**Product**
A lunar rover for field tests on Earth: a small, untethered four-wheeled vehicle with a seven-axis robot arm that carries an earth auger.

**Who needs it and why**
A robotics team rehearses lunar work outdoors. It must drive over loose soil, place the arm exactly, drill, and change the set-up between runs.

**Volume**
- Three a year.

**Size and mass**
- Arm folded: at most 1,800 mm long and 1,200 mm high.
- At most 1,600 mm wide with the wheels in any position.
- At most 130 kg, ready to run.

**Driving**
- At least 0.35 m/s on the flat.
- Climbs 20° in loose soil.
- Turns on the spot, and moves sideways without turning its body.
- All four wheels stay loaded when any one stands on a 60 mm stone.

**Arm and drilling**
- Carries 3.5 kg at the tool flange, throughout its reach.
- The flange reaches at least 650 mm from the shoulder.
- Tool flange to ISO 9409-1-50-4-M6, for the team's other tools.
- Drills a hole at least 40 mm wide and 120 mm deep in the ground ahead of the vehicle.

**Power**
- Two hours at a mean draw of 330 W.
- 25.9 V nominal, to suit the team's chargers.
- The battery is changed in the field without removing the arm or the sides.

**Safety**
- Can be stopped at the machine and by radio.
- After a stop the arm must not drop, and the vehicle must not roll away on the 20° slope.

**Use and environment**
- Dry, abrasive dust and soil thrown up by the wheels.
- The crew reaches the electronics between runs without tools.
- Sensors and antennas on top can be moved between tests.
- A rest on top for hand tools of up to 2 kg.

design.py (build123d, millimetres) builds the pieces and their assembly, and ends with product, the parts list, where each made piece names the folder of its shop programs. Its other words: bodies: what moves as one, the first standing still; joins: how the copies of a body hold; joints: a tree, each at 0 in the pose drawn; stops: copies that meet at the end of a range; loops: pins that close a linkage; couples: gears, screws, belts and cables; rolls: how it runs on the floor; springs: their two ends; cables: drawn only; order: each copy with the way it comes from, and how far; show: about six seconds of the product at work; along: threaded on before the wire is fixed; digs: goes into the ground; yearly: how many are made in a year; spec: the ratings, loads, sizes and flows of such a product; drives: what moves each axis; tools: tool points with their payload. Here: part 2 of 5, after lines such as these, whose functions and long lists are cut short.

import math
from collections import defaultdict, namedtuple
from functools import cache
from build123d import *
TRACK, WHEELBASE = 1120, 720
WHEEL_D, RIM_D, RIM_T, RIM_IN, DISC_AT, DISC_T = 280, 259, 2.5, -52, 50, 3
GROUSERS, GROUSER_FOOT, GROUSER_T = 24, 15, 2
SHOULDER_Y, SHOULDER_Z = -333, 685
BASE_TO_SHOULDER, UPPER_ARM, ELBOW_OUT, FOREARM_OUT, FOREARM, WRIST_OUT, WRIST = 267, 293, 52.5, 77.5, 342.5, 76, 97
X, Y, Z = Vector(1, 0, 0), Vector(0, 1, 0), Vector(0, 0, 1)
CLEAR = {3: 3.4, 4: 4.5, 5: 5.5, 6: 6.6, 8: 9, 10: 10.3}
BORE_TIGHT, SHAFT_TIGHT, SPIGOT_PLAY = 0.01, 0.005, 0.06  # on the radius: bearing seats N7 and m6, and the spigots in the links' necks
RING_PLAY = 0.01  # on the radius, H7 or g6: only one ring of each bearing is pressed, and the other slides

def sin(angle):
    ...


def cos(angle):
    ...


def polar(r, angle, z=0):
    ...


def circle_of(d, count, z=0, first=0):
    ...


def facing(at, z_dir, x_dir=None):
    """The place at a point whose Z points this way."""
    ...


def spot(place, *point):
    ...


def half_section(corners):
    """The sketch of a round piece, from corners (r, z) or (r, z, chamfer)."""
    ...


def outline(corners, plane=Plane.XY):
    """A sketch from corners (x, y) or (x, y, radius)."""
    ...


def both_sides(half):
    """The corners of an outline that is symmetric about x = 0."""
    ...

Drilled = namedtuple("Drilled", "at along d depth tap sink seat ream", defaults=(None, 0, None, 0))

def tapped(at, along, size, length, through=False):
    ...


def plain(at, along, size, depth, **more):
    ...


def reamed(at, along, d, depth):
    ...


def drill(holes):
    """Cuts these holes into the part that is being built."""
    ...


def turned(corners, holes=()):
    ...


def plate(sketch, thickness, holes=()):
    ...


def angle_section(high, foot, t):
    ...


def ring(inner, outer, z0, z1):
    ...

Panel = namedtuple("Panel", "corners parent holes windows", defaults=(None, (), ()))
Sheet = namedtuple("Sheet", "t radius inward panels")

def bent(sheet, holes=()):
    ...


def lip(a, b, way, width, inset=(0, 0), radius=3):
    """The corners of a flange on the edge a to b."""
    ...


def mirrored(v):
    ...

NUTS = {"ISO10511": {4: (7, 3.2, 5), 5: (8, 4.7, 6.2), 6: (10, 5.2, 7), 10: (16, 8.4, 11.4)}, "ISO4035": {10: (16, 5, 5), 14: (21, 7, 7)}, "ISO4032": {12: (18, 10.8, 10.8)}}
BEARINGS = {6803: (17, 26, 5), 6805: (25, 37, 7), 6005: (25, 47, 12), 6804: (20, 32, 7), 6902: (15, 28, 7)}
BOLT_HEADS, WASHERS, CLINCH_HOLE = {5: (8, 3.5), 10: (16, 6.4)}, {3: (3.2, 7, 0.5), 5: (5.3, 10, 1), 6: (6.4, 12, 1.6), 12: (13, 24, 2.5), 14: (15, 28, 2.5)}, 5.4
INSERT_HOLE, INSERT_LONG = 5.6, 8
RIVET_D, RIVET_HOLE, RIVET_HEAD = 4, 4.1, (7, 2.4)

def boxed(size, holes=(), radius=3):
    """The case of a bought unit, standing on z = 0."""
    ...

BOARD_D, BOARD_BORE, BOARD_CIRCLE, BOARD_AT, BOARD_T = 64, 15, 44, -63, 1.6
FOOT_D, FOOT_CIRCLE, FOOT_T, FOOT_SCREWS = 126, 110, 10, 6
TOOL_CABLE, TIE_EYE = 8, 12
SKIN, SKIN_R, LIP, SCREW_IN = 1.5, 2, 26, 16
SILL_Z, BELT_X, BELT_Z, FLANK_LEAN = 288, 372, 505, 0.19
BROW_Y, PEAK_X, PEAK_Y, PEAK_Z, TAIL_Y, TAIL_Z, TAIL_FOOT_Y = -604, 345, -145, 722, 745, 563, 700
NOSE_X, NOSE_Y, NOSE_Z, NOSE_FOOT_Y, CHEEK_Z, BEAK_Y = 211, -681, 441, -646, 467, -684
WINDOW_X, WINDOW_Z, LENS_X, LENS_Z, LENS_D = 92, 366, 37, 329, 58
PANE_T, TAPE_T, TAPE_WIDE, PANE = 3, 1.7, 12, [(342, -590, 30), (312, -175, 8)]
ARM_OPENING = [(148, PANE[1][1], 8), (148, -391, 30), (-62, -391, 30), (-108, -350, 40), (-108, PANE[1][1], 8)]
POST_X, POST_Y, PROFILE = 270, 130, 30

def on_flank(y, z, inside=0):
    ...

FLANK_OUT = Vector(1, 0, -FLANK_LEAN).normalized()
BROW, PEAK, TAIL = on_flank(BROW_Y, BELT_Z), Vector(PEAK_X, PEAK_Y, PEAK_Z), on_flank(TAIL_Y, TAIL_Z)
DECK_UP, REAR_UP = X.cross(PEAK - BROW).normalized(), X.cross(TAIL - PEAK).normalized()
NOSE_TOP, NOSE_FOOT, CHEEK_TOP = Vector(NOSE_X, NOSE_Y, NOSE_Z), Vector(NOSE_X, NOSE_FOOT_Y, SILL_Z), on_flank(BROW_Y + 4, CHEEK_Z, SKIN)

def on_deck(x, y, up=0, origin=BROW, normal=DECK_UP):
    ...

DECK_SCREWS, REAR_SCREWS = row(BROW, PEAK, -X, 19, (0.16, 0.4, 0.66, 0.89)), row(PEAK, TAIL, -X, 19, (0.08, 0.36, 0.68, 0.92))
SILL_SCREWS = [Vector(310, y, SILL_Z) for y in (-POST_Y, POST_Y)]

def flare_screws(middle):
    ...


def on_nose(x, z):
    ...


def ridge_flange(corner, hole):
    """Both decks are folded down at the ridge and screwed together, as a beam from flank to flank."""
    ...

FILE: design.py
def deck_sheet():
    rim = both_sides([(NOSE_X - 3, BEAK_Y, 2), (BROW.X, BROW_Y, 2), (PEAK_X, PEAK_Y - SKIN, 0)])
    window = both_sides([(PANE[0][0] - 20, PANE[0][1] + 18, 20), (PANE[1][0] - 18, PANE[1][1] - 16, 8)])
    lay = lambda corners: [(on_deck(x, y), r) for x, y, r in corners]
    return Sheet(SKIN, SKIN_R, Z, [Panel(lay(rim), None, [(side(p), CLEAR[4]) for p in DECK_SCREWS for side in (lambda v: v, mirrored)], [lay(window)]),
                                   ridge_flange(lay(rim)[2][0], CLEAR[4])])


def make_deck():
    return bent(deck_sheet())


def pane_sheet():
    lay = lambda corners: [(on_deck(x, y, SKIN + TAPE_T), r) for x, y, r in corners]
    return Sheet(PANE_T, 0, Z, [Panel(lay([*PANE, *ARM_OPENING, *both_sides(PANE)[2:]]))])


def make_pane_tape():
    """Under the pane's front and side edges. Its two halves, which part when the pane is peeled off, are drawn as one"""
    (x0, y0, r), (x1, y1, _) = PANE
    rim = [*both_sides([(x1 - 2, y1 - 8, 0), (x0 - 2, y0 + 2, r)]), *both_sides([(x1 - 2 - TAPE_WIDE, y1 - 8, 0), (x0 - 2 - TAPE_WIDE, y0 + 2 + TAPE_WIDE, r - TAPE_WIDE)])[::-1]]
    return bent(Sheet(TAPE_T, 0, Z, [Panel([(on_deck(x, y, SKIN), r) for x, y, r in rim])]))


def make_deck_pane():
    return bent(pane_sheet())


def on_rear(x, y, up=0):
    return on_deck(x, y, up, PEAK, REAR_UP)


def rear_patch(x, y, half_wide, half_long, radius, up=0):
    return [(on_rear(x + i * half_wide, y + j * half_long, up), radius) for i, j in ((-1, -1), (1, -1), (1, 1), (-1, 1))]


BATTERY_Y, HATCH, HATCH_LAP = 330, (165, 105), 20  # the battery is unscrewed and lifted out through the hatch
HATCH_SCREWS = [on_rear(x, BATTERY_Y + side * (HATCH[1] + HATCH_LAP / 2), SKIN) for x in (-HATCH[0], 0, HATCH[0]) for side in (-1, 1)]
ACCESS, ACCESS_YS = (275, 90), (-26, 604)  # the electronics are reached through two openings, whose covers come off by hand
ACCESS_SCREWS = [[on_rear(x, y + side * (ACCESS[1] + HATCH_LAP / 2), SKIN) for x in (-ACCESS[0], -92, 92, ACCESS[0]) for side in (-1, 1)] for y in ACCESS_YS]  # none in the middle, under the elbow
RIB_DEEP, RIB_FOOT, RIB_T, RIB_LONG, RIB_LINE, RIB_PITCH, RIB_YS = 30, 20, 2, 640, 12, 205, (94, 182, 478)  # angles under the deck: behind the front opening, and on each side of the hatch
RIBS = [facing(on_rear(-RIB_LONG / 2, y), X, -REAR_UP) * Pos(0, -RIB_LINE, 0) for y in RIB_YS]
RIB_HOLES = [Drilled(Vector(0, RIB_LINE, RIB_LONG / 2 + k * RIB_PITCH), X, CLINCH_HOLE, RIB_T + 1) for k in (-1.5, -0.5, 0.5, 1.5)]


def rib_screws(rib):
    return [spot(rib, h.at) for h in RIB_HOLES]


def make_deck_rib():
    return plate(angle_section(RIB_DEEP, RIB_FOOT, RIB_T), RIB_LONG, RIB_HOLES)


def rear_deck_sheet():
    rim = [(on_rear(x, y), r) for x, y, r in both_sides([(PEAK_X, PEAK_Y + SKIN, 0), (TAIL.X, TAIL_Y + 3, 0)])]
    holes = [*((side(p), CLEAR[4]) for p in REAR_SCREWS for side in (lambda v: v, mirrored)), *((p, CLINCH_HOLE) for p in sum(ACCESS_SCREWS, HATCH_SCREWS)), *((p, CLEAR[4]) for rib in RIBS for p in rib_screws(rib))]
    windows = [*(rear_patch(x, POST_Y, 21, 27, 3) for x in (-POST_X, POST_X)), rear_patch(0, BATTERY_Y, *HATCH, 12), *(rear_patch(0, y, *ACCESS, 12) for y in ACCESS_YS)]
    return Sheet(SKIN, SKIN_R, Z, [Panel(rim, None, holes, windows), Panel(lip(rim[1][0], rim[2][0], -Z, LIP), 0), ridge_flange(rim[0][0], CLINCH_HOLE)])


def hatch_sheet():
    return Sheet(SKIN, 0, Z, [Panel(rear_patch(0, BATTERY_Y, *(half + HATCH_LAP for half in HATCH), 12, SKIN), None, [(p, CLEAR[4]) for p in HATCH_SCREWS])])


def make_battery_hatch():
    return bent(hatch_sheet())


def deck_cover_sheet():
    return Sheet(SKIN, 0, Z, [Panel(rear_patch(0, ACCESS_YS[0], *(half + HATCH_LAP for half in ACCESS), 12, SKIN), None, [(p, CLEAR[4]) for p in ACCESS_SCREWS[0]])])


def make_deck_cover():
    return bent(deck_cover_sheet())


def make_rear_deck():
    return bent(rear_deck_sheet())


# ---------------------------------------------------------------- wheels, about Z, which points outward
HUB_D, HUB_WAIST, HUB_BORE, HUB_IN, HUB_FLOOR, HUB_BOSS, HUB_OUT, COVER_OUT, STUB_BEARING = 92, 86, 80, -40, 34, 40, 59, -53, 46
FORK_IN, FORK_T, AXLE_END, AXLE_SQUARE, AXLE_THREAD, SEAL_WIDE = 61, 8, 83, 18, 12, 4
MOTOR_THREAD, STUB_THREAD, AXLE_BORE, WHEEL_CABLE, SEAL_SEAT = 14, 12, 8.5, 7.5, 17.45  # the cable: 3 x 1.5 for the phases, 2 x 0.25 for the brake, 6 x 0.14 for the encoder
SQUARE_END = FORK_IN + FORK_T - 0.3
DRIVE_D, DRIVE_BACK, DRIVE_FRONT, DRIVE_FLANGE, DRIVE_FACE = 76, -28, 28, 66, 35.5
DISC_SCREWS, COVER_SCREWS = circle_of(76, 6, DISC_AT), circle_of(86, 4, HUB_IN, 15)
DRIVE_SCREWS, CARRIER_SCREWS = circle_of(52, 6, DRIVE_FACE, 30), circle_of(50, 8, DRIVE_BACK)


GROUSER_HIGH, RIVET_LINE, RIVET_IN = 10, 8.5, 18
GROUSER_ANGLES, RIVET_ZS = [360 * k / GROUSERS for k in range(GROUSERS)], (RIM_IN + RIVET_IN, DISC_AT - RIVET_IN)
RIM_HOLES = [Drilled(polar(RIM_D / 2, a, z), -polar(1, a), RIVET_HOLE, RIM_T + 1) for a in GROUSER_ANGLES for z in RIVET_ZS]
GROUSER_HOLES = [Drilled(Vector(0, RIVET_LINE, z - RIM_IN), X, RIVET_HOLE, GROUSER_T + 1) for z in RIVET_ZS]


def make_rim():
    return turned(ring(RIM_D - 2 * RIM_T, RIM_D, RIM_IN, DISC_AT), RIM_HOLES)


def wheel_disc_sketch():
    with BuildSketch() as sketch:
        Circle(WHEEL_D / 2)
        Circle(HUB_BOSS / 2 + 0.15, mode=Mode.SUBTRACT)
        with Locations(*((p.X, p.Y) for p in DISC_SCREWS)):
            Circle(CLEAR[4] / 2, mode=Mode.SUBTRACT)
    return sketch.face()


def make_wheel_disc():
    return plate(wheel_disc_sketch(), DISC_T)


def make_grouser():
    return plate(angle_section(GROUSER_HIGH, GROUSER_FOOT, GROUSER_T), DISC_AT - RIM_IN, GROUSER_HOLES)


WHEEL_HUB = [(HUB_BORE / 2, HUB_IN, 0.5), (HUB_D / 2, HUB_IN, 0.3), (HUB_D / 2, HUB_IN + 11), (HUB_WAIST / 2, HUB_IN + 14), (HUB_WAIST / 2, DISC_AT, 0.5), (HUB_BOSS / 2, DISC_AT), (HUB_BOSS / 2, HUB_OUT, 0.5),
             (SEAL_SEAT, HUB_OUT, 0.3), (SEAL_SEAT, HUB_OUT - SEAL_WIDE), (14 - BORE_TIGHT, HUB_OUT - SEAL_WIDE, 0.3), (14 - BORE_TIGHT, STUB_BEARING), (12, STUB_BEARING), (12, DRIVE_FACE),
             (DRIVE_FLANGE / 2 + 0.02, DRIVE_FACE), (DRIVE_FLANGE / 2 + 0.02, HUB_FLOOR, 0.3), (HUB_BORE / 2, HUB_FLOOR)]
WHEEL_HUB_HOLES = [*(tapped(p, -Z, 4, 8.5) for p in DISC_SCREWS), *(tapped(p, Z, 3, 7) for p in COVER_SCREWS), *(plain((p.X, p.Y, DISC_AT), -Z, 5, 15.5, seat=(9.5, 6.5)) for p in DRIVE_SCREWS)]
HUB_COVER = [(SEAL_SEAT, COVER_OUT, 0.3), (22, COVER_OUT, 0.5), (22, HUB_IN - 6), (HUB_D / 2, HUB_IN - 6, 0.5), (HUB_D / 2, HUB_IN), (HUB_BORE / 2 - 0.02, HUB_IN), (HUB_BORE / 2 - 0.02, HUB_IN + 2, 0.4),
             (18.5 - BORE_TIGHT, HUB_IN + 2, 0.3), (18.5 - BORE_TIGHT, HUB_IN - 7), (16.75, HUB_IN - 7), (16.75, COVER_OUT + SEAL_WIDE), (SEAL_SEAT, COVER_OUT + SEAL_WIDE)]
HUB_COVER_HOLES = [plain(p - Z * 6, Z, 3, 7) for p in COVER_SCREWS]
# The hub drive's own bearing locates the hub. Both ball bearings slide on their axles, clear of the shoulders.
AXLE_JOURNAL, STUB_JOURNAL, AXLE_FLOAT = 12.5 - RING_PLAY, 7.5 - RING_PLAY, 0.8
STUB_SHOULDER = STUB_BEARING + BEARINGS[6902][2] + AXLE_FLOAT
MOTOR_AXLE = [(AXLE_BORE / 2, -AXLE_END, 0.5), (MOTOR_THREAD / 2, -AXLE_END, 1), (MOTOR_THREAD / 2, -SQUARE_END), (AXLE_JOURNAL, -SQUARE_END, 0.8), (AXLE_JOURNAL, HUB_IN + AXLE_FLOAT), (14, HUB_IN + AXLE_FLOAT),
              (14, DRIVE_BACK - 5), (31, DRIVE_BACK - 5, 0.3), (31, DRIVE_BACK, 0.3), (14.98, DRIVE_BACK), (14.98, DRIVE_BACK + 2, 0.4), (AXLE_BORE / 2, DRIVE_BACK + 2, 0.5)]
MOTOR_AXLE_HOLES = [plain(p, -Z, 4, 6) for p in CARRIER_SCREWS]
STUB_AXLE = [(0, STUB_BEARING - 1), (STUB_JOURNAL, STUB_BEARING - 1, 0.5), (STUB_JOURNAL, STUB_SHOULDER), (12.5, STUB_SHOULDER, 0.8), (12.5, SQUARE_END, 0.8), (STUB_THREAD / 2, SQUARE_END),
             (STUB_THREAD / 2, AXLE_END, 1), (0, AXLE_END)]


def make_wheel_hub():
    return turned(WHEEL_HUB, WHEEL_HUB_HOLES)


def make_hub_cover():
    return turned(HUB_COVER, HUB_COVER_HOLES)


def make_axle(profile, holes, end):
    """Its square takes the drive's torque into the fork."""
    with BuildPart() as axle:
        add(turned(profile, holes))
        with Locations((0, 0, end * (FORK_IN + 15))), PolarLocations(AXLE_SQUARE / 2 + 3, 4):
            Box(6, 26, 30, mode=Mode.SUBTRACT)
    return axle.part


def make_cable_boot():
    """It grips the axle nut, and seals and stiffens the cable where it leaves the axle."""
    grip = WHEEL_CABLE / 2 - 0.1
    with BuildPart() as boot:
        revolve(half_section([(grip, 0), (14, 0), (14, 12.5, 1.5), (grip + 2.1, 13.5), (grip + 1.4, 18), (grip, 18)]), Axis.Z)
        with BuildSketch():
            RegularPolygon(NUTS["ISO4035"][MOTOR_THREAD][0] / 2 - 0.15, 6, major_radius=False)
        extrude(amount=10.8, mode=Mode.SUBTRACT)
    return boot.part


HUB_DRIVE_HOLES, HUB_OUTPUT_HOLES = [tapped(p, Z, 4, 8) for p in CARRIER_SCREWS], [tapped(p, -Z, 5, 9) for p in DRIVE_SCREWS]


def make_hub_drive():
    return turned([(0, DRIVE_BACK + 8), (15, DRIVE_BACK + 8), (15, DRIVE_BACK), (DRIVE_D / 2, DRIVE_BACK, 1), (DRIVE_D / 2, DRIVE_FRONT, 1), (DRIVE_FLANGE / 2 + 0.05, DRIVE_FRONT), (DRIVE_FLANGE / 2 + 0.05, 25), (DRIVE_FLANGE / 2 + 2.05, 23),
                   (DRIVE_FLANGE / 2 + 0.05, 21), (DRIVE_FLANGE / 2 + 0.05, 19.5), (0, 19.5)], HUB_DRIVE_HOLES)


def make_hub_output():
    r = DRIVE_FLANGE / 2
    return turned([(0, 20), (r, 20), (r, 21), (r + 2, 23), (r, 25), (r, DRIVE_FACE, 0.3), (0, DRIVE_FACE)], HUB_OUTPUT_HOLES)


# ---------------------------------------------------------------- steering, about its axis; heights from the ground
FORK_TOP, FORK_HALF, SPINDLE_FLANGE, PLATE_T, PLATE_TOP, HOUSING_TOP, MOTOR_TOP = 296, 38, 7, 10, 348, 380, 517
LOWER_BEARING, UPPER_BEARING, STEER_RANGE = 326, 358, 95
STOP_D, STOP_Z, STOP_ROOT, STOP_ANGLE, SKIRT_Z = 10, 317, 7, STEER_RANGE + 2, 311
FORK_SCREWS = [Vector(20, y, FORK_TOP) for y in (-21, 21)]
STEER_SCREWS = circle_of(66, 4, HOUSING_TOP, 45)
FORK_TIE_Z, FORK_TIE = 240, [(-x, y) for y, x in both_sides([(32.5, FORK_IN), (32.5, FORK_IN + FORK_T), (2.5, FORK_IN + FORK_T + WHEEL_CABLE + 0.5)])]


def fork_leg_sheet():
    """One leg takes all of the hub drive's 70 N m: 93 N m of torsion in its top, 106 MPa of 193."""
    out, axle = FORK_IN + FORK_T, WHEEL_D / 2
    slot = [(Vector(out, 0, axle) + Vector(0, i, j) * (AXLE_SQUARE / 2 + 0.15), 0.5) for i, j in ((-1, -1), (1, -1), (1, 1), (-1, 1))]
    return Sheet(FORK_T, 12, -Z, [
        Panel([Vector(out, -FORK_HALF, FORK_TOP), Vector(out, FORK_HALF, FORK_TOP), (Vector(0.5, FORK_HALF, FORK_TOP), 2), (Vector(0.5, -FORK_HALF, FORK_TOP), 2)]),
        Panel([Vector(out, -FORK_HALF, FORK_TOP), Vector(out, FORK_HALF, FORK_TOP), (Vector(out, 20, axle - 22), 12), (Vector(out, -20, axle - 22), 12)], 0, windows=[slot])])


FORK_LEG_HOLES = [tapped(p, -Z, 5, FORK_T, True) for p in FORK_SCREWS]


def make_fork_leg():
    return bent(fork_leg_sheet(), FORK_LEG_HOLES)


SPINDLE_TOP, KEY_WIDE, KEY_TO = UPPER_BEARING + 16, 4, 7.8
SPINDLE = [(6, FORK_TOP), (35, FORK_TOP, 0.5), (35, FORK_TOP + SPINDLE_FLANGE, 0.5), (19, FORK_TOP + SPINDLE_FLANGE), (19, LOWER_BEARING - 2, 0.5), (15.5, LOWER_BEARING - 2), (15.5, LOWER_BEARING), (12.5 - RING_PLAY, LOWER_BEARING), (12.5 - RING_PLAY, SPINDLE_TOP, 0.8), (6, SPINDLE_TOP, 0.5)]
CLIP_GROOVE = (UPPER_BEARING + 12, UPPER_BEARING + 13.3, 23.9)  # for DIN 471 - 25
SPINDLE_HOLES = [*(plain((side * p.X, p.Y, FORK_TOP), Z, 5, SPINDLE_FLANGE + 1) for p in FORK_SCREWS for side in (-1, 1)), reamed((19, 0, STOP_Z), -X, STOP_D - 0.04, 13.5)]


def make_steering_spindle():
    with BuildPart() as spindle:
        add(turned(SPINDLE, SPINDLE_HOLES))
        revolve(half_section(ring(CLIP_GROOVE[2], 30, *CLIP_GROOVE[:2])), Axis.Z, mode=Mode.SUBTRACT)
        with Locations((KEY_TO / 2, 0, (FORK_TOP + SPINDLE_TOP) / 2)):
            Box(KEY_TO, KEY_WIDE, SPINDLE_TOP - FORK_TOP, mode=Mode.SUBTRACT)
    return spindle.part


SEAT_6005 = 23.5 - BORE_TIGHT
STEERING_HOUSING = [(SEAT_6005, LOWER_BEARING + 0.9), (24, LOWER_BEARING), (24, SKIRT_Z), (29, SKIRT_Z, 0.8), (29, PLATE_TOP), (38, PLATE_TOP, 0.3), (38, HOUSING_TOP, 0.5), (SEAT_6005, HOUSING_TOP, 0.4), (SEAT_6005, UPPER_BEARING), (21, UPPER_BEARING), (21, LOWER_BEARING + 12), (SEAT_6005, LOWER_BEARING + 12)]
STEERING_HOUSING_HOLES = [plain(p, -Z, 5, HOUSING_TOP - PLATE_TOP + 1) for p in STEER_SCREWS]


STOP_APEX = -X * (STOP_D / 2 / sin(STOP_ANGLE))


def make_steering_housing():
    """What is left of its skirt stops the spindle's pin both ways."""
    ends = [STOP_APEX + polar(40, side * STOP_ANGLE) for side in (1, -1)]
    with BuildPart() as housing:
        add(turned(STEERING_HOUSING, STEERING_HOUSING_HOLES))
        extrude(outline([(p.X, p.Y) for p in (STOP_APEX, ends[0], Vector(40, 40), Vector(40, -40), ends[1])], Plane.XY.offset(SKIRT_Z)), LOWER_BEARING - 1 - SKIRT_Z, mode=Mode.SUBTRACT)
    return housing.part


def make_steering_motor():
    z = HOUSING_TOP
    return turned([(6.03, z - 3), (SEAT_6005 - 0.03, z - 3, 0.3), (SEAT_6005 - 0.03, z), (38, z), (38, z + 8), (28, z + 8), (28, z + 58), (26, z + 58), (26, MOTOR_TOP - 24), (28, MOTOR_TOP - 24), (28, MOTOR_TOP, 1), (0, MOTOR_TOP), (0, z + 20.1), (9.05, z + 20.1), (9.05, z + 13.9), (6.03, z + 13.9)],
                  [plain(p + Z * 8, -Z, 5, 9) for p in STEER_SCREWS])


def make_steering_shaft():
    z = HOUSING_TOP
    with BuildPart() as shaft:
        add(turned([(0, z - 32), (5.99, z - 32, 0.5), (5.99, z + 14), (9, z + 14), (9, z + 20), (0, z + 20)]))
        with Locations((5.6, 0, z - 19)):
            Box(4, KEY_WIDE - 0.03, 22)
    return shaft.part


FOIL_ROWS = [(HOUSING_TOP - 2, 42), (394, 42.5), (412, 40), (432, 39.5), (455, 40.5), (478, 39.5), (500, 41), (513, 40), (MOTOR_TOP, 33)]


def crumpled(inside):
    """The foil's creases: rings of twelve corners, every other one turned half a step. It bulges over the cable."""
    rings = [[polar(r + 1.6 * sin(137 * i + 83 * k * k) + 7 * (k < 3 and i in (5, 6)) - inside, 30 * i + 15 * (k % 2), z + (0 < k < 8) * 3 * sin(211 * i + 59 * k) + (k == 8) * (0.3 - inside)) for i in range(12)] for k, (z, r) in enumerate(FOIL_ROWS)]
    facets = [rings[0], rings[-1]]
    for k, (low, high) in enumerate(zip(rings, rings[1:])):
        a, b = (high, low) if k % 2 else (low, high)
        facets += [t for i in range(12) for t in ([a[i - 1], a[i], b[i - 1]], [b[i - 1], a[i], b[i]])]
    return Solid(Shell([Face(Wire.make_polygon(f)) for f in facets])).fix()


def make_foil_wrap():
    with BuildPart() as foil:
        add(crumpled(0))
        add(crumpled(0.3), mode=Mode.SUBTRACT)
    return foil.part


# ---------------------------------------------------------------- suspension: x from the rover's middle, y from the axle, z from the ground
UPRIGHT_X, UPRIGHT_HALF, STEER_X = 394, 50, TRACK / 2
LOWER_PIVOT, LOWER_BALL, UPPER_PIVOT, UPPER_BALL = Vector(68, 0, 168), Vector(370, 0, 70), Vector(85, 0, 285), Vector(362, 0, 228)
TOE_IN, TOE_OUT, DAMPER_TOP, DAMPER_FOOT = Vector(72, 54, 231), Vector(362, 52, 155), Vector(72, 0, 300), Vector(290, 0, 160)
PIVOT_Y, PIVOT_GAP, BULKHEAD_T, LUG_T, TAB_T, EYE_R, EYE_FLAT, EYE_LONG, EYE_BORE, SWING = 100, 38, 3, 4, 6, 15, 13, 32, 20, 9.5
KNUCKLE_HALF, KNUCKLE_T, KNUCKLE_R, KNUCKLE_Z, SHELF_T, SPACER = 28, 4, 4, (100, 246), 10, 17
KNUCKLE_SCREWS = [Vector(UPRIGHT_X, y, z) for y in (-11, 11) for z in (122, 147, 172)]
GUSSET_Y, GUSSET_T, GUSSET_LEG, GUSSET_SCREWS, GUSSET_SCREW_IN = 48, 4, 124, (62, 106), 15
GUSSET_CORNER = Vector(UPRIGHT_X + PLATE_T, 0, PLATE_TOP - PLATE_T)


def gusset_screws():
    """Heads and directions of the screws that hold both gussets."""
    ys = (GUSSET_SCREW_IN - GUSSET_Y, GUSSET_Y - GUSSET_SCREW_IN)
    return [(Vector(GUSSET_CORNER.X + u, y, PLATE_TOP), -Z) for u in GUSSET_SCREWS for y in ys] + [(Vector(UPRIGHT_X, y, GUSSET_CORNER.Z - u), X) for u in GUSSET_SCREWS for y in ys]


def upright_sheet():
    leg = [(Vector(UPRIGHT_X, y, z), r) for y, z, r in both_sides([(UPRIGHT_HALF, PLATE_TOP, 0), (UPRIGHT_HALF, 140, 40), (26, 80, 12)])]
    top = [(Vector(x, y, PLATE_TOP), r) for y, x, r in both_sides([(UPRIGHT_HALF, UPRIGHT_X, 0), (UPRIGHT_HALF, STEER_X + 21, 30), (21, STEER_X + 50, 30)])]
    window = [(Vector(x, y, PLATE_TOP), 8) for y, x in both_sides([(18, 444), (18, 504)])]
    return Sheet(PLATE_T, 1.5 * PLATE_T, X, [Panel(leg), Panel([top[-1], *top[:-1]], 0, [(Vector(STEER_X, 0, PLATE_TOP), 58.3)], [window])])


UPRIGHT_HOLES = [*(tapped(p, X, 5, PLATE_T, True) for p in KNUCKLE_SCREWS), *(plain(p, way, 5, PLATE_T + 1) for p, way in gusset_screws()),
                 *(tapped((STEER_X + p.X, p.Y, PLATE_TOP), -Z, 5, PLATE_T, True) for p in STEER_SCREWS)]
UPRIGHT_TIE_X, UPRIGHT_TIE = 490, [(18, PLATE_TOP), (18, GUSSET_CORNER.Z), (44, 319.6), (48, 319.6), (56.4, 329), (56.4, 334), (50, PLATE_TOP), (47, 354.4), (41, 354.4)]  # y and z, through the windows of plate and gusset


def make_upright():
    return bent(upright_sheet(), UPRIGHT_HOLES)


def gusset_sheet():
    """Its corner lies at the origin; it is the same about its diagonal, so that it serves both sides."""
    a, cut = GUSSET_LEG, 45
    windows = [[(Vector(u, v), 3) for u, v in w] for w in ([(72, 18), (104, 18), (77, 45)], [(18, 72), (45, 77), (18, 104)], [(58, 20), (62, 60), (20, 58)])]
    return Sheet(GUSSET_T, 5, Z, [Panel([Vector(cut, 0), Vector(a, 0), Vector(a, 13), Vector(13, a), Vector(0, a), Vector(0, cut)], windows=windows),
                                  Panel(lip(Vector(cut, 0), Vector(a, 0), Z, 24), 0), Panel(lip(Vector(0, cut), Vector(0, a), Z, 24), 0)])


GUSSET_HOLES = [plain(along * u + Z * GUSSET_SCREW_IN, way, 5, GUSSET_T + 1) for u in GUSSET_SCREWS for along, way in ((X, Y), (Y, X))]


def make_gusset():
    return bent(gusset_sheet(), GUSSET_HOLES)


def knuckle_sheet():
    (z0, z1), x = KNUCKLE_Z, UPRIGHT_X
    cheek = lambda y: [Vector(x, y, z0), Vector(x, y, z1), (Vector(346, y, z1), 14), (Vector(346, y, z0), 3)]
    return Sheet(KNUCKLE_T, KNUCKLE_R, -X, [Panel([Vector(x, y, z) for y, z in both_sides([(KNUCKLE_HALF, z0), (KNUCKLE_HALF, z1)])]), Panel(cheek(KNUCKLE_HALF), 0), Panel(cheek(-KNUCKLE_HALF), 0)])


KNUCKLE_HOLES = [*(plain(p, -X, 5, KNUCKLE_T + 1) for p in KNUCKLE_SCREWS), *(plain((p.X, KNUCKLE_HALF, p.Z), -Y, 10, 2 * KNUCKLE_HALF + 1) for p in (UPPER_BALL, TOE_OUT))]


def make_knuckle():
    return bent(knuckle_sheet(), KNUCKLE_HOLES)


def shelf_sketch():
    return outline([(x, y, 1) for y, x in both_sides([(KNUCKLE_HALF - KNUCKLE_T, -22), (KNUCKLE_HALF - KNUCKLE_T, UPRIGHT_X - KNUCKLE_T - KNUCKLE_R - LOWER_BALL.X)])])


SHELF_HOLES = [plain((0, 0, SHELF_T), -Z, 10, SHELF_T + 1)]


def make_knuckle_shelf():
    return plate(shelf_sketch(), SHELF_T, SHELF_HOLES)


def eye_sketch():
    with BuildSketch() as sketch:
        Circle(EYE_R)
        Rectangle(EYE_FLAT + 2, 2 * EYE_R, align=(Align.MIN, Align.CENTER))
    return sketch.face()


EYE_HOLES = [reamed((0, 0, EYE_LONG), -Z, EYE_BORE, EYE_LONG)]


def make_wishbone_eye():
    return plate(eye_sketch(), EYE_LONG, EYE_HOLES)


BUSH_END = PIVOT_GAP / 2 - 0.3  # each eye has two bushes, whose flanges take the drive's thrust
PIVOT_BUSH = [(7.1, 1), (EYE_BORE / 2 + 0.045, 1, 0.6), (EYE_BORE / 2 + 0.045, EYE_LONG / 2), (13, EYE_LONG / 2), (13, BUSH_END, 0.3), (7.1, BUSH_END, 0.3)]
BALL_SPACER = [(5.1, 0), (9, 0, 0.3), (9, SPACER - 4), (7, SPACER), (5.1, SPACER)]
KNUCKLE_SLEEVE = [(5.1, 0), (9, 0, 0.4), (9, 2 * (KNUCKLE_HALF - KNUCKLE_T), 0.4), (5.1, 2 * (KNUCKLE_HALF - KNUCKLE_T))]
ROD_END_LONG, ROD_END_NUT, BALL_WIDE = 48, 30, 14  # ISO 12240-4 series K, M10: 18 of its shank are screwed in
CUP_BACK, CUP_LOW, CUP_HIGH, CUP_BORE, CLEVIS_LONG, CLEVIS_HIGH = 22, 18.5, 28, 32, 30, 22
CLEVIS_X = UPPER_BALL.X - ROD_END_NUT - CLEVIS_LONG
BALL_GROOVE = (CUP_HIGH - CUP_LOW, CUP_HIGH - CUP_LOW + 1.6, 30.3)  # for DIN 471 - 32

# A wishbone's leg: its tube, and where it meets the eye's flat and the tip.
Leg = namedtuple("Leg", "d wall start end")
LOWER_LEG = Leg(25, 1.5, LOWER_PIVOT + Vector(EYE_FLAT + 2, PIVOT_Y), LOWER_BALL + Vector(-CUP_BACK, 14, CUP_HIGH / 2 - CUP_LOW))
UPPER_LEG = Leg(20, 1.5, UPPER_PIVOT + Vector(EYE_FLAT + 2, PIVOT_Y), Vector(CLEVIS_X, 11.5, UPPER_BALL.Z))


def leg_cut(leg):
    """Its length, and the angle of its two parallel mitres."""
    return (leg.end - leg.start).length, (leg.end - leg.start).get_angle(X)


def leg_place(leg, side):
    start, end = (Vector(p.X, side * p.Y, p.Z) for p in (leg.start, leg.end))
    way = (end - start).normalized()
    return facing(start, way, way * way.X - X)


def make_leg(leg):
    length, mitre = leg_cut(leg)
    with BuildPart() as tube:
        with BuildSketch(Plane.XY.offset(-leg.d)):
            Circle(leg.d / 2)
            Circle(leg.d / 2 - leg.wall, mode=Mode.SUBTRACT)
        extrude(amount=length + 2 * leg.d)
        split(bisect_by=Plane((0, 0, 0), z_dir=(-sin(mitre), 0, cos(mitre))))
        split(bisect_by=Plane((0, 0, length), z_dir=(sin(mitre), 0, -cos(mitre))))
    return tube.part


def cup_sketch():
    return outline([(x, y, r) for y, x, r in both_sides([(28.5, -CUP_BACK, 1), (28.5, -8, 10), (14, 21, 15)])])


def make_ball_joint_cup():
    with BuildPart() as cup:
        extrude(cup_sketch(), CUP_HIGH)
        Hole(CUP_BORE / 2)
    return cup.part


def clevis_sketch():
    return outline([(x, y, r) for y, x, r in both_sides([(23, 0, 1), (23, 8, 6), (11, CLEVIS_LONG, 2)])])


CLEVIS_HOLES = [tapped((CLEVIS_LONG, 0, CLEVIS_HIGH / 2), -X, 10, 22)]


def make_wishbone_tip():
    return plate(clevis_sketch(), CLEVIS_HIGH, CLEVIS_HOLES)


WEB_T, WEB_SPAN, DAMPER_EYE, DAMPER_GAP = 3, (130, 268), 22, 25  # the bolt clamps the sleeve between the cheeks, and the eye turns on it
WEB_WAY = Vector(LOWER_LEG.end.X - LOWER_LEG.start.X, 0, LOWER_LEG.end.Z - LOWER_LEG.start.Z)
WEB = facing(Vector(LOWER_LEG.start.X, 0, LOWER_LEG.start.Z), WEB_WAY.cross(Y), WEB_WAY) * Pos(0, 0, LOWER_LEG.d / 2)
LINK_SCREWS = [Vector(229, 153), Vector(262, 143)]
PIVOT_SLEEVE, DAMPER_SLEEVE = ([(5.1, -gap / 2), (7, -gap / 2, 0.4), (7, gap / 2, 0.4), (5.1, gap / 2)] for gap in (PIVOT_GAP, DAMPER_GAP))


def web_sketch():
    half = lambda u: PIVOT_Y + (LOWER_LEG.end.Y - PIVOT_Y) * u / WEB_WAY.length + 2
    return outline([(u, y, 3) for y, u in both_sides([(half(u), u) for u in WEB_SPAN])])


def make_wishbone_web():
    return plate(web_sketch(), WEB_T)


def tab_sketch():
    a, b = (spot(WEB, u, 0, WEB_T) for u in (WEB_SPAN[0] + 3, WEB_SPAN[1] - 12))
    return outline([(a.X, a.Z), (b.X, b.Z), (b.X + 1, b.Z + 3), (270, 152, 10), (220, 167, 10)])


TAB_HOLES = [tapped(p + Z * TAB_T, -Z, 6, TAB_T, True) for p in LINK_SCREWS]


def make_damper_tab():
    return plate(tab_sketch(), TAB_T, TAB_HOLES)


def link_plate_sketch():
    with BuildSketch() as sketch:
        add(outline([(216, 146, 8), (264, 130, 10), (306, 148, 12), (300, 178, 12), (262, 157, 20), (221, 166, 8)]))
        with Locations(*LINK_SCREWS):
            Circle(CLEAR[6] / 2, mode=Mode.SUBTRACT)
        with Locations((DAMPER_FOOT.X, DAMPER_FOOT.Z)):
            Circle(CLEAR[10] / 2, mode=Mode.SUBTRACT)
    return sketch.face()


def make_damper_link():
    return plate(link_plate_sketch(), LUG_T)


def make_ball_joint():
    with BuildPart() as housing:
        revolve(half_section([(0, -CUP_LOW - 2), (18, -CUP_LOW - 2, 1), (18, -CUP_LOW), (CUP_BORE / 2 + 0.02, -CUP_LOW), (CUP_BORE / 2 + 0.02, 14, 0.5), (11, 14), (7, 4), (0, 4)]), Axis.Z)
        revolve(half_section(ring(BALL_GROOVE[2], 40, *BALL_GROOVE[:2])), Axis.Z, mode=Mode.SUBTRACT)
        Sphere(10.05, mode=Mode.SUBTRACT)
    return housing.part


STUD_SEAT = KNUCKLE_Z[0] - LOWER_BALL.Z
STUD_TIP = STUD_SEAT + 25


def make_ball_stud():
    """A key in its tip holds it while the lock nut draws it against the shelf."""
    with BuildPart() as stud:
        Sphere(10)
        revolve(half_section([(0, 5), (5.5, 5), (5.5, 18), (15, 18, 1), (15, 24, 2), (9, STUD_SEAT), (5, STUD_SEAT), (5, STUD_TIP, 0.6), (0, STUD_TIP)]), Axis.Z)
        with BuildSketch(Plane.XY.offset(STUD_TIP)):
            RegularPolygon(2.5, 6, major_radius=False)
        extrude(amount=-5, mode=Mode.SUBTRACT)
    return stud.part


def make_rod_end():
    """Its eye lies about Z, its shank along -X."""
    with BuildPart() as housing:
        Cylinder(14, 10.5)
        with BuildSketch(Plane.YZ.offset(-12)):
            Circle(5)
        extrude(amount=12 - ROD_END_LONG)
        Sphere(9.55, rotation=(0, 0, 90), mode=Mode.SUBTRACT)
    return housing.part


def make_rod_end_ball():
    with BuildPart() as ball:
        Sphere(9.5)
        Box(20, 20, BALL_WIDE, mode=Mode.INTERSECT)
        Hole(5.01)
    return ball.part


TOE_LONG = round((TOE_OUT - TOE_IN).length - 2 * ROD_END_NUT, 2)
TOE_ROD_HOLES = [tapped((0, 0, 0), Z, 10, 24), tapped((0, 0, TOE_LONG), -Z, 10, 24)]


def make_toe_rod():
    return turned([(0, 0), (8, 0), (8, TOE_LONG), (0, TOE_LONG)], TOE_ROD_HOLES)


def damper_length(swing):
    return (spot(Pos(LOWER_PIVOT) * Rot(0, -swing, 0), DAMPER_FOOT - LOWER_PIVOT) - DAMPER_TOP).length


# The damper lies along Z, from its upper eye. The spring gives 23 N/mm; all rings are drawn in the middle, where the front ones are set 5 tighter and the rear ones 5 slacker
DAMPER_LONG, SPRING_SEAT, SPRING_LONG, SPRING_FREE, SPRING_D, SPRING_WIRE, SPRING_COILS, PISTON = damper_length(0), 44, 130, 154, 51, 6.5, 9, (150, 158)
DAMPER_IN, DAMPER_OUT = DAMPER_LONG - damper_length(SWING), damper_length(-SWING) - DAMPER_LONG


def with_eye(profile, z):
    with BuildPart() as half:
        revolve(half_section(profile), Axis.Z)
        with Locations(Pos(0, 0, z) * Rot(90, 0, 0)):
            Cylinder(12, DAMPER_EYE)
            Cylinder(7.04, DAMPER_EYE, mode=Mode.SUBTRACT)
    return half.part


def make_damper_rod():
    return with_eye([(0, 8), (9, 8), (9, 26), (16, 30), (16, SPRING_SEAT - 6), (27, SPRING_SEAT - 3), (27, SPRING_SEAT), (18.5, SPRING_SEAT), (18, SPRING_SEAT + 3), (6, SPRING_SEAT + 3), (6, PISTON[0]), (12.45, PISTON[0]), (12.45, PISTON[1]), (0, PISTON[1])], 0)


def make_damper_body():
    top, floor = PISTON[0] - DAMPER_OUT, PISTON[1] + DAMPER_IN
    return with_eye([(6.05, 108), (17.5, 108, 1), (17.5, 196, 1), (16, 196), (16, 212), (9, 220), (9, DAMPER_LONG - 8), (0, DAMPER_LONG - 8), (0, floor), (12.5, floor), (12.5, top), (6.05, top)], DAMPER_LONG)


def make_coil_spring():
    return turned(ring(SPRING_D - 2 * SPRING_WIRE, SPRING_D, 0, SPRING_LONG))


PRELOAD_RING = [(17.5, -3), (18.5, -3), (18.5, 0), (27, 0, 0.5), (27, 8, 1), (17.5, 8)]

PRELOAD_THREAD = {"male": False, "d": 35, "pitch": 1.5, "from": [0, 0, -3], "to": [0, 0, 8]}


# ---------------------------------------------------------------- chassis
RAIL, RAIL_WALL, RAIL_END, BEAM, BEAM_WALL, TRAY_T = 25, 1.5, 540, 30, 2, 2.5
BEAM_Z = SILL_Z + SKIN
TRAY_Z = BEAM_Z + BEAM + TRAY_T
UPPER_RAIL, LOWER_RAIL, END_BEAM_Y = Vector(35, BEAM_Z - RAIL / 2), Vector(27, 185), 520
BEAM_YS, LONG_BEAM, SHORT_BEAM = (-END_BEAM_Y, -POST_Y, POST_Y, END_BEAM_Y), 325, 320
MOUNT_SCREW, MOUNT_HALF = Vector(305, -END_BEAM_Y, BEAM_Z - TRAY_T), 20  # the end beams carry the shell near its nose and tail
PEDESTAL_X, PEDESTAL_T, PEDESTAL_Z = 75, 10, SHOULDER_Z - BASE_TO_SHOULDER
PEDESTAL_FEET = [Vector(x, y) for x in (-PEDESTAL_X, PEDESTAL_X) for y in BEAM_YS[:2]]
CHIN_SCREWS = [Vector(x, z) for x in (-57, 57) for z in (248, 278)]


def box_tube(size, wall, start, end, holes=()):
    with BuildPart() as tube:
        with BuildSketch(Plane.XY.offset(start)):
            RectangleRounded(size, size, 3)
            RectangleRounded(size - 2 * wall, size - 2 * wall, 3 - wall, mode=Mode.SUBTRACT)
        extrude(amount=end - start)
        if holes:
            drill(holes)
    return tube.part


def two_walls(size, along, top, bottom):
    """A hole across a square tube, with a diameter for each wall."""
    return [Drilled(Vector(0, side * size / 2, along), Y * -side, d, 4) for side, d in ((1, top), (-1, bottom))]


SLEEVE_D, SLEEVE_BORE, SLEEVE_HOLE, SLEEVE_LONG, SLEEVE_SHORT, HEAD_HOLE = 10, 7, 10.5, BEAM + RAIL - RAIL_WALL, BEAM - BEAM_WALL, 14
UPPER_RAIL_HOLES = [h for y in BEAM_YS for h in two_walls(RAIL, y, SLEEVE_HOLE, CLEAR[6])]


def make_crush_sleeve(length):
    return turned(ring(SLEEVE_BORE, SLEEVE_D, 0, length))


def make_rail(upper):
    return box_tube(RAIL, RAIL_WALL, -RAIL_END, RAIL_END, UPPER_RAIL_HOLES * upper)


def beam_holes(half):
    """The heads of the M8 screws pass the lower wall and bear on the upper one."""
    rows = [(UPPER_RAIL.X, SLEEVE_HOLE, SLEEVE_HOLE), (PEDESTAL_X, CLEAR[8], HEAD_HOLE)]
    rows += [(POST_X, CLEAR[8], HEAD_HOLE), (SILL_SCREWS[0].X, SLEEVE_HOLE, CLEAR[6])] if half == LONG_BEAM else [(MOUNT_SCREW.X, SLEEVE_HOLE, CLEAR[6])]
    return [h for x, top, bottom in rows for side in (-1, 1) for h in two_walls(BEAM, side * x, top, bottom)]


def make_cross_beam(half):
    return box_tube(BEAM, BEAM_WALL, -half, half, beam_holes(half))


def shell_bracket_sheet():
    """Its foot lies under an end beam, and its leg behind a flare's flange, whose two screws it takes."""
    at = lambda y, z: on_flank(MOUNT_SCREW.Y + y, z + 2 * SKIN * FLANK_OUT.Z, 2 * SKIN)
    a, b = (at(y, MOUNT_SCREW.Z) for y in (-MOUNT_HALF, MOUNT_HALF))
    leg = [a, b, (at(MOUNT_HALF, 325), 20), (at(52, 380), 8), (at(28, 395), 8), (at(-MOUNT_HALF, 325), 20)]
    return Sheet(TRAY_T, 3, Z, [Panel(lip(a, b, -X, 36), holes=[(MOUNT_SCREW, CLEAR[6])]), Panel(leg, 0, [(p, CLINCH_HOLE) for p in flare_screws(-WHEELBASE / 2)[:2]])])


def make_shell_bracket():
    return bent(shell_bracket_sheet())


def make_mirrored_shell_bracket():
    with BuildPart() as bracket:
        add(make_shell_bracket())
        mirror(about=Plane.YZ, mode=Mode.REPLACE)
    return bracket.part


def lug_sketch(half, rails, bolts, window=()):
    """A plate that slides over the rails and carries pivot bolts."""
    with BuildSketch() as sketch:
        add(outline(both_sides(half)))
        with Locations(*((side * p.X, p.Y) for p in rails for side in (-1, 1))):
            RectangleRounded(RAIL + 0.3, RAIL + 0.3, 2.5, mode=Mode.SUBTRACT)
        with Locations(*((side * p.X, p.Z) for p in bolts for side in (-1, 1))):
            Circle(CLEAR[10] / 2, mode=Mode.SUBTRACT)
        if window:
            add(outline(both_sides(window)), mode=Mode.SUBTRACT)
    return sketch.face()


def bulkhead_sketch():
    return lug_sketch([(30, 162, 20), (83, 148, 15), (90, 240, 40), (107, 302, 15)], (UPPER_RAIL, LOWER_RAIL), (LOWER_PIVOT, UPPER_PIVOT, TOE_IN), [(48, 208, 8), (54, 254, 8)])


def make_bulkhead():
    return plate(bulkhead_sketch(), BULKHEAD_T)


def damper_plate_sketch():
    return lug_sketch([(54, 255, 6), (98, 315, 14)], (UPPER_RAIL,), (DAMPER_TOP,))


def make_damper_plate():
    return plate(damper_plate_sketch(), LUG_T)


def end_plate_sketch():
    return outline(both_sides([(50, 168, 8), (68, 200, 8), (68, BEAM_Z, 4)])) - outline(both_sides([(46, 214, 8), (46, 258, 8)]))


END_PLATE_HOLES = [tapped(p + Z * LUG_T, -Z, 4, LUG_T, True) for p in CHIN_SCREWS]


def make_end_plate():
    return plate(end_plate_sketch(), LUG_T, END_PLATE_HOLES)


BUMPER_D, BUMPER_HALF, BUMPER_Z = 28, 64, 192


def make_bumper_tube():
    return turned(ring(BUMPER_D - 2 * RAIL_WALL, BUMPER_D, -BUMPER_HALF, BUMPER_HALF))


def make_tube_plug():
    r = BUMPER_D / 2 - RAIL_WALL + 0.02
    return turned([(r - 2, -12), (r, -12, 1), (r, 0), (BUMPER_D / 2, 0), (BUMPER_D / 2, 3, 1), (0, 3), (0, 0), (r - 2, 0)])


def chin_sketch():
    with BuildSketch() as sketch:
        add(outline(both_sides([(68, 208, 6), (68, 286, 6)])))
        with Locations(*((x, 206) for x in (-53, 0, 53))):
            Circle(10, mode=Mode.SUBTRACT)
        with Locations((-70, 208), (70, 208)):
            SlotOverall(60, 32, rotation=90, mode=Mode.SUBTRACT)
        with Locations(*CHIN_SCREWS):
            Circle(CLEAR[4] / 2, mode=Mode.SUBTRACT)
    return sketch.face()


def make_chin_plate():
    return plate(chin_sketch(), TRAY_T)


# ---------------------------------------------------------------- tray and what it carries
Unit = namedtuple("Unit", "size feet places")
UNITS = {"Battery": Unit((260, 180, 100), [], [(0, BATTERY_Y)]),
         "Computer": Unit((115, 110, 50), [(-40, 0), (40, 0)], [(-140, -20)]),
         "Inertial sensor": Unit((42, 42, 16), [(-13, 0), (13, 0)], [(0, 0)]),
         "Arm controller": Unit((140, 240, 76), [(0, -90), (0, 90)], [(-165, -375)]),
         "Dual motor driver": Unit((90, 60, 28), [(-32, 0), (32, 0)], [(x, y) for x in (-185, 185) for y in (-195, 195)]),
         "Contactor": Unit((60, 50, 60), [(-20, 0), (20, 0)], [(120, 590), (200, 590)]),
         "Precharge module": Unit((80, 36, 26), [(-28, 0), (28, 0)], [(160, 485)]),
         "Brake chopper": Unit((100, 56, 32), [(-36, 0), (36, 0)], [(170, -468)]),
         "Safety relay": Unit((100, 45, 40), [(-36, 0), (36, 0)], [(-125, 600)]),
         "Cable clamp": Unit((40, 16, 30), [(-13, 0), (13, 0)], [(110, -275)]),
         "Main fuse": Unit((70, 26, 26), [(-24, 0), (24, 0)], [(-120, 470)]),
         "Converter fuse": Unit((50, 20, 20), [(-16, 0), (16, 0)], [(30, 552)]),
         "Converter": Unit((75, 55, 25), [(-25, 0), (25, 0)], [(-140, 80)]),
         "Radio": Unit((50, 80, 20), [(0, -28), (0, 28)], [(-205, 350)]),
         "Stop receiver": Unit((80, 60, 25), [(-28, 0), (28, 0)], [(0, 600)])}
POWER_BOARD, POWER_BOARD_AT = (140, 90), Vector(135, 0)
POWER_BOARD_HOLES = [Vector(i * (POWER_BOARD[0] / 2 - 5), j * (POWER_BOARD[1] / 2 - 5)) for i in (-1, 1) for j in (-1, 1)]
BRANCHES = [(-44, -32, 15), (-44, 32, 15), (24, -32, 15), (24, 32, 15), (-10, -32, 15), (-10, 32, 20)]  # x and y of each plug, and its fuse: four corners, arm, drill
SUPPLY_STUDS, CAN_PLUG = [(59, 12), (59, -12)], (-62, 0)
POWER_BOX, POWER_BOX_WALL, POWER_LID = (170, 150, 52), 2.5, 10
POWER_BOX_SCREWS = [Vector(i * (POWER_BOX[0] / 2 - 6), j * (POWER_BOX[1] / 2 - 6)) for i in (-1, 1) for j in (-1, 1)]
# Where each cable leaves the box: x, front or rear, and its diameter
OUTLETS = {**{k: (x, math.copysign(1, y), 6) for k, (x, y, _) in enumerate(BRANCHES[:4])}, "arm": (-10, -1, 8), "drill": (7, -1, TOOL_CABLE), "CAN": (-62, -1, 4), "plus": (62, 1, 8), "minus": (44, 1, 8), "converter": (0, 1, 5),
           "chopper plus": (62, -1, 4), "chopper minus": (50, -1, 4)}
BATTERY_EAR, BATTERY_SCREWS = (24, 4), [Vector(x, BATTERY_Y + y) for x in (-143, 143) for y in (-70, 70)]
BRACKET_SCREWS, CORNER_SLOT, SLOT_SIZE = [Vector(x, -578) for x in (-40, 40)], 238, (48, 18)
CABLE_SLOTS = [Vector(x, math.copysign(CORNER_SLOT, y)) for x, y in UNITS["Dual motor driver"].places]


def unit_holes(name):
    return [tapped((x, y, 0), Z, 4, 7) for x, y in UNITS[name].feet]


def make_unit(name):
    return boxed(UNITS[name].size, unit_holes(name))


def make_battery():
    (wide, long, high), (ear, thick) = UNITS["Battery"].size, BATTERY_EAR
    with BuildPart() as battery:
        add(boxed((wide + 2 * ear, long, thick), [plain(p - Y * BATTERY_Y, Z, 4, thick + 1) for p in BATTERY_SCREWS]))
        add(boxed((wide, long, high)))
    return battery.part


def make_cable_clamp():
    """Its two halves are drawn as one"""
    with BuildPart() as clamp:
        add(make_unit("Cable clamp"))
        with Locations(facing(Z * UNITS["Cable clamp"].size[2] / 2, Y)):
            Hole(TOOL_CABLE / 2)
    return clamp.part


def power_wall_sketch():
    with BuildSketch() as sketch:
        RectangleRounded(*POWER_BOX[:2], 6)
        RectangleRounded(*(size - 2 * POWER_BOX_WALL for size in POWER_BOX[:2]), 6 - POWER_BOX_WALL, mode=Mode.SUBTRACT)
        with Locations(*POWER_BOX_SCREWS):
            Circle(5.5)
    return sketch.face()


def outlet_holes(z):
    """Box and lid each have half of these, and close on the cables."""
    return [Drilled(Vector(x, side * POWER_BOX[1] / 2, z), Y * -side, d, 2 * POWER_BOX_WALL) for x, side, d in OUTLETS.values()]


def make_power_box():
    high = POWER_BOX[2]
    return plate(power_wall_sketch(), high, [*outlet_holes(high), *(Drilled(p + Z * z, way, d, 9) for p in POWER_BOX_SCREWS for z, way, d in ((0, Z, 2.4), (high, -Z, INSERT_HOLE)))])


def make_power_box_lid():
    with BuildPart() as lid:
        extrude(power_wall_sketch(), POWER_LID, dir=Z)
        with BuildSketch(Plane.XY.offset(POWER_LID)):
            RectangleRounded(*POWER_BOX[:2], 6)
        extrude(amount=-POWER_BOX_WALL)
        drill([*outlet_holes(0), *(plain(p + Z * POWER_LID, -Z, 4, POWER_LID + 1) for p in POWER_BOX_SCREWS)])
    return lid.part


def tray_sketch():
    ears = [p for y in (-POST_Y, POST_Y) for p in ((240, y - 40, 10), (LONG_BEAM, y - 20, 5), (LONG_BEAM, y + 20, 5), (240, y + 40, 10))]
    holes = [*((Vector(x, y), 6) for x in (-UPPER_RAIL.X, UPPER_RAIL.X) for y in BEAM_YS), *((Vector(side * p.X, p.Y), 6) for p in SILL_SCREWS for side in (-1, 1)),
             *((p, 8) for p in [*PEDESTAL_FEET, Vector(-POST_X, POST_Y), Vector(POST_X, POST_Y)]), *((p, 4) for p in BRACKET_SCREWS), *((POWER_BOARD_AT + p, 3) for p in POWER_BOARD_HOLES + POWER_BOX_SCREWS),
             *((Vector(x + u, y + v), 4) for unit in UNITS.values() for x, y in unit.places for u, v in unit.feet)]
    with BuildSketch() as sketch:
        add(outline(both_sides([(120, -605, 10), (240, -545, 10), *ears, (240, 650, 10)])))
        for p, size in holes:
            with Locations(p):
                Circle(CLEAR[size] / 2, mode=Mode.SUBTRACT)
        with Locations(*BATTERY_SCREWS):
            Circle(CLINCH_HOLE / 2, mode=Mode.SUBTRACT)
        with Locations(*CABLE_SLOTS):
            SlotOverall(*SLOT_SIZE, mode=Mode.SUBTRACT)
    return sketch.face()


def make_tray():
    return plate(tray_sketch(), TRAY_T)


def make_slot_grommet():
    with BuildPart() as grommet:
        for more, low, high, mode in ((0.4, -6, 6, Mode.ADD), (5, 0, 2, Mode.ADD), (-4, -6, 8, Mode.SUBTRACT)):
            with BuildSketch(Plane.XY.offset(low)):
                SlotOverall(SLOT_SIZE[0] + more, SLOT_SIZE[1] + more)
            extrude(amount=high, mode=mode)
    return grommet.part


def make_power_board():
    with BuildPart() as board:
        with BuildSketch():
            Rectangle(*POWER_BOARD)
            with Locations(*POWER_BOARD_HOLES):
                Circle(1.6, mode=Mode.SUBTRACT)
            with Locations(*((x + peg, y + math.copysign(3.18, y)) for x, y, _ in BRANCHES for peg in (-8.02, 8.02))):
                Circle(1.5, mode=Mode.SUBTRACT)
        extrude(amount=BOARD_T)
    return board.part


PILLAR_LONG = PEDESTAL_Z - PEDESTAL_T - TRAY_Z
PILLAR, PILLAR_HOLES = [(0, 0), (11, 0, 0.5), (11, PILLAR_LONG, 0.5), (0, PILLAR_LONG)], [tapped((0, 0, 0), Z, 8, 24), tapped((0, 0, PILLAR_LONG), -Z, 8, 20)]


def pedestal_sketch():
    with BuildSketch() as sketch:
        add(outline(both_sides([(92, BEAM_YS[0] - 17, 14), (92, BEAM_YS[0] + 30, 40), (76, SHOULDER_Y, 200), (92, BEAM_YS[1] - 30, 40), (92, BEAM_YS[1] + 17, 14)])))
        with Locations((0, SHOULDER_Y)):
            Circle(40, mode=Mode.SUBTRACT)
        for y, way in zip(BEAM_YS, (1, -1)):
            add(outline(both_sides([(58, y + way * 10, 8), (12, y + way * 105, 8)])), mode=Mode.SUBTRACT)
        with Locations(*PEDESTAL_FEET):
            Circle(CLEAR[8] / 2, mode=Mode.SUBTRACT)
    return sketch.face()


PEDESTAL_HOLES = [tapped(p + Y * SHOULDER_Y, -Z, 5, PEDESTAL_T, True) for p in circle_of(FOOT_CIRCLE, FOOT_SCREWS, PEDESTAL_T)]


def make_arm_pedestal():
    return plate(pedestal_sketch(), PEDESTAL_T, PEDESTAL_HOLES)


def make_stop_button():
    return turned([(0, -42), (11, -42), (11, 0), (15, 0), (15, 9), (10, 9), (10, 17), (20, 17, 1), (20, 27, 4), (0, 30)])


def make_reset_button():
    return turned([(0, -42), (11, -42), (11, 0), (14.5, 0), (14.5, 9, 1), (11, 9), (11, 8), (0, 8)])


def make_isolator():
    with BuildPart() as switch:
        revolve(half_section([(0, -50), (11, -50), (11, 0), (24, 0), (24, 10, 2), (0, 10)]), Axis.Z)
        with Locations((0, 0, 18)):
            Box(42, 9, 16)
    return switch.part


def make_charge_socket():
    return turned([(0, -30), (11, -30), (11, 0), (14, 0), (14, 3), (12.5, 3), (12.5, 12, 1.5), (0, 12)])


def make_switch_nut():
    return turned(ring(22, 30, 0, 6))


# ---------------------------------------------------------------- roof frame, of 30 x 30 profile with 8 mm slots
ROOF_Z, ROOF_HALF, LIDAR_SCREWS, RACK_X, RACK_GAP, RACK_LONG, RACK_LEAN, RACK_SCREW = 775, 285, (-22, 22), 197, 70, 88, 45, 28
PROFILE_BORE, PROFILE_LIP, LIDAR_BASE, LIDAR_FLOOR = 6.8, 2, 14, 4.5


def profile_corners():
    side = [(15, -13.5), (15, -4.1), (13, -4.1), (13, -8.2), (10, -8.2), (6, -4.2), (6, 4.2), (10, 8.2), (13, 8.2), (13, 4.1), (15, 4.1), (15, 13.5)]
    return [(round(x * cos(a) - y * sin(a), 2), round(x * sin(a) + y * cos(a), 2)) for a in range(0, 360, 90) for x, y in side]


def profile(start, end, holes=(), mitre=0):
    with BuildPart() as bar:
        with BuildSketch(Plane.XY.offset(start - PROFILE)):
            add(outline(profile_corners()))
            Circle(PROFILE_BORE / 2, mode=Mode.SUBTRACT)
        extrude(amount=end - start + PROFILE)
        split(bisect_by=Plane((0, 0, start), z_dir=(-sin(mitre), 0, cos(mitre))))
        if holes:
            drill(holes)
    return bar.part


def make_slot_nut():
    """Along X, under a profile's face at z = 0."""
    with BuildPart() as nut:
        extrude(outline(both_sides([(3.9, -0.5), (3.9, -PROFILE_LIP), (7, -PROFILE_LIP), (7, -5), (4.5, -8)]), Plane.YZ), 8, both=True)
        Hole(3)
    return nut.part


POST_LONG = ROOF_Z - PROFILE - TRAY_Z
ROOF_POST_HOLES = [tapped((0, 0, 0), Z, 8, 24), tapped((0, 0, POST_LONG), -Z, 8, 20)]
ROOF_RAIL_HOLES = [plain((0, PROFILE / 2, x), -Y, 6, PROFILE + 1) for x in (-POST_X, POST_X)]  # for the key: the screws' heads lie in the lower slot


def make_roof_post():
    return profile(0, POST_LONG, ROOF_POST_HOLES)


def make_roof_rail():
    return profile(-ROOF_HALF, ROOF_HALF, ROOF_RAIL_HOLES)


def make_rack_post():
    return profile(0, RACK_LONG, mitre=RACK_LEAN)


def rack_bracket_sheet():
    half = RACK_GAP / 2
    ear = lambda x: Panel([Vector(x, -20, 0), Vector(x, 34, 0), (Vector(x, 34, 30), 6), (Vector(x, 16, 40), 6), Vector(x, -20, 14)], 0)
    return Sheet(TRAY_T, 3, Z, [Panel([Vector(x, y) for x, y in both_sides([(half, -20), (half, 34)])], holes=[(X * x, CLEAR[6]) for x in (-10, 10)]), ear(half), ear(-half)])


RACK_BRACKET_HOLES = [plain((side * RACK_GAP / 2, RACK_SCREW * sin(RACK_LEAN), RACK_SCREW * cos(RACK_LEAN)), X * -side, 6, TRAY_T + 1) for side in (-1, 1)]


def make_rack_bracket():
    return bent(rack_bracket_sheet(), RACK_BRACKET_HOLES)


LIDAR_BASE_HOLES = [h for u in LIDAR_SCREWS for h in (plain((0, u, LIDAR_BASE), -Z, 6, LIDAR_BASE + 1), plain((u, 0, LIDAR_BASE), -Z, 6, LIDAR_BASE + 1, seat=(11.5, LIDAR_BASE - LIDAR_FLOOR)))]


def lidar_base_sketch():
    return outline(both_sides([(39, -37, 10), (39, 37, 10)]))


def make_lidar_base():
    return plate(lidar_base_sketch(), LIDAR_BASE, LIDAR_BASE_HOLES)


LIDAR_HOLES = [tapped((0, y, 0), Z, 6, 8) for y in LIDAR_SCREWS]


def make_lidar():
    return turned([(0, 0), (38, 0), (38, 16, 1), (34, 16), (34, 32), (36, 32), (36, 44, 4), (0, 44)], LIDAR_HOLES)


# The shell shields what is inside it, so both radios have their antennas on the roof rail, behind the arm
ANTENNAS, ANTENNA_Y, ANTENNA_STUD, ANTENNA_EDGE = {"Radio antenna": (-205, 110), "Stop antenna": (-150, 165)}, 29, 12, 15  # x and length of each


def antenna_bracket_sketch():
    xs = [x for x, _ in ANTENNAS.values()]
    left, right, rear = min(xs) - ANTENNA_EDGE, max(xs) + ANTENNA_EDGE, ANTENNA_Y + ANTENNA_EDGE
    with BuildSketch() as sketch:
        add(outline([(left, -PROFILE / 2, 3), (right, -PROFILE / 2, 3), (right, rear, 12), (left, rear, 12)]))
        for y, size in ((0, 6), (ANTENNA_Y, 10)):
            with Locations(*((x, y) for x in xs)):
                Circle(CLEAR[size] / 2, mode=Mode.SUBTRACT)
    return sketch.face()


def make_antenna_bracket():
    return plate(antenna_bracket_sketch(), TRAY_T)


def make_antenna(name):
    _, long = ANTENNAS[name]
    return turned([(0, -ANTENNA_STUD), (5, -ANTENNA_STUD, 0.8), (5, 0), (10, 0), (10, 12, 1.5), (6, 14), (4, long, 1.5), (0, long)])


# ---------------------------------------------------------------- cameras; Z points out of the nose
NOSE_FACE = facing(on_nose(0, LENS_Z), X.cross(NOSE_TOP - NOSE_FOOT), X)
BEZEL_BACK, BEZEL_T, BEZEL_EDGE, CAMERA_BACK = -4, 12, 3, -40
BEZEL_SCREWS, CAMERA_SCREWS = [Vector(0, y, BEZEL_BACK) for y in (-23, 23)], [Vector(x, 18, CAMERA_BACK) for x in (-40, 40)]
BEZEL_HOLES = [plain((p.X, p.Y, BEZEL_T), -Z, 3, BEZEL_T + 1, seat=(6, 4)) for p in BEZEL_SCREWS]
CAMERA_HOLES = [*(tapped(p, -Z, 3, 6) for p in BEZEL_SCREWS), *(tapped(p, Z, 4, 7) for p in CAMERA_SCREWS)]


def bezel_sketch():
    return outline(both_sides([(58, -35, 30), (87, -27, 12), (87, 27, 12), (58, 35, 30)]))


def make_camera_bezel():
    with BuildPart() as bezel:
        extrude(bezel_sketch(), BEZEL_T, dir=Z)
        chamfer(bezel.edges().group_by(Axis.Z)[-1], BEZEL_EDGE)
        with Locations((-LENS_X, 0), (LENS_X, 0)):
            Hole(LENS_D / 2)
        drill(BEZEL_HOLES)
    return bezel.part


def make_stereo_camera():
    with BuildPart() as camera:
        with BuildSketch(Plane.XY.offset(CAMERA_BACK)):
            RectangleRounded(156, 62, 14)
        extrude(amount=BEZEL_BACK - CAMERA_BACK)
        with BuildSketch(Plane.XY.offset(BEZEL_BACK)):
            with Locations((-LENS_X, 0), (LENS_X, 0)):
                Circle(LENS_D / 2 - 0.5)
        extrude(amount=BEZEL_T - 3)
        drill(CAMERA_HOLES)
    return camera.part
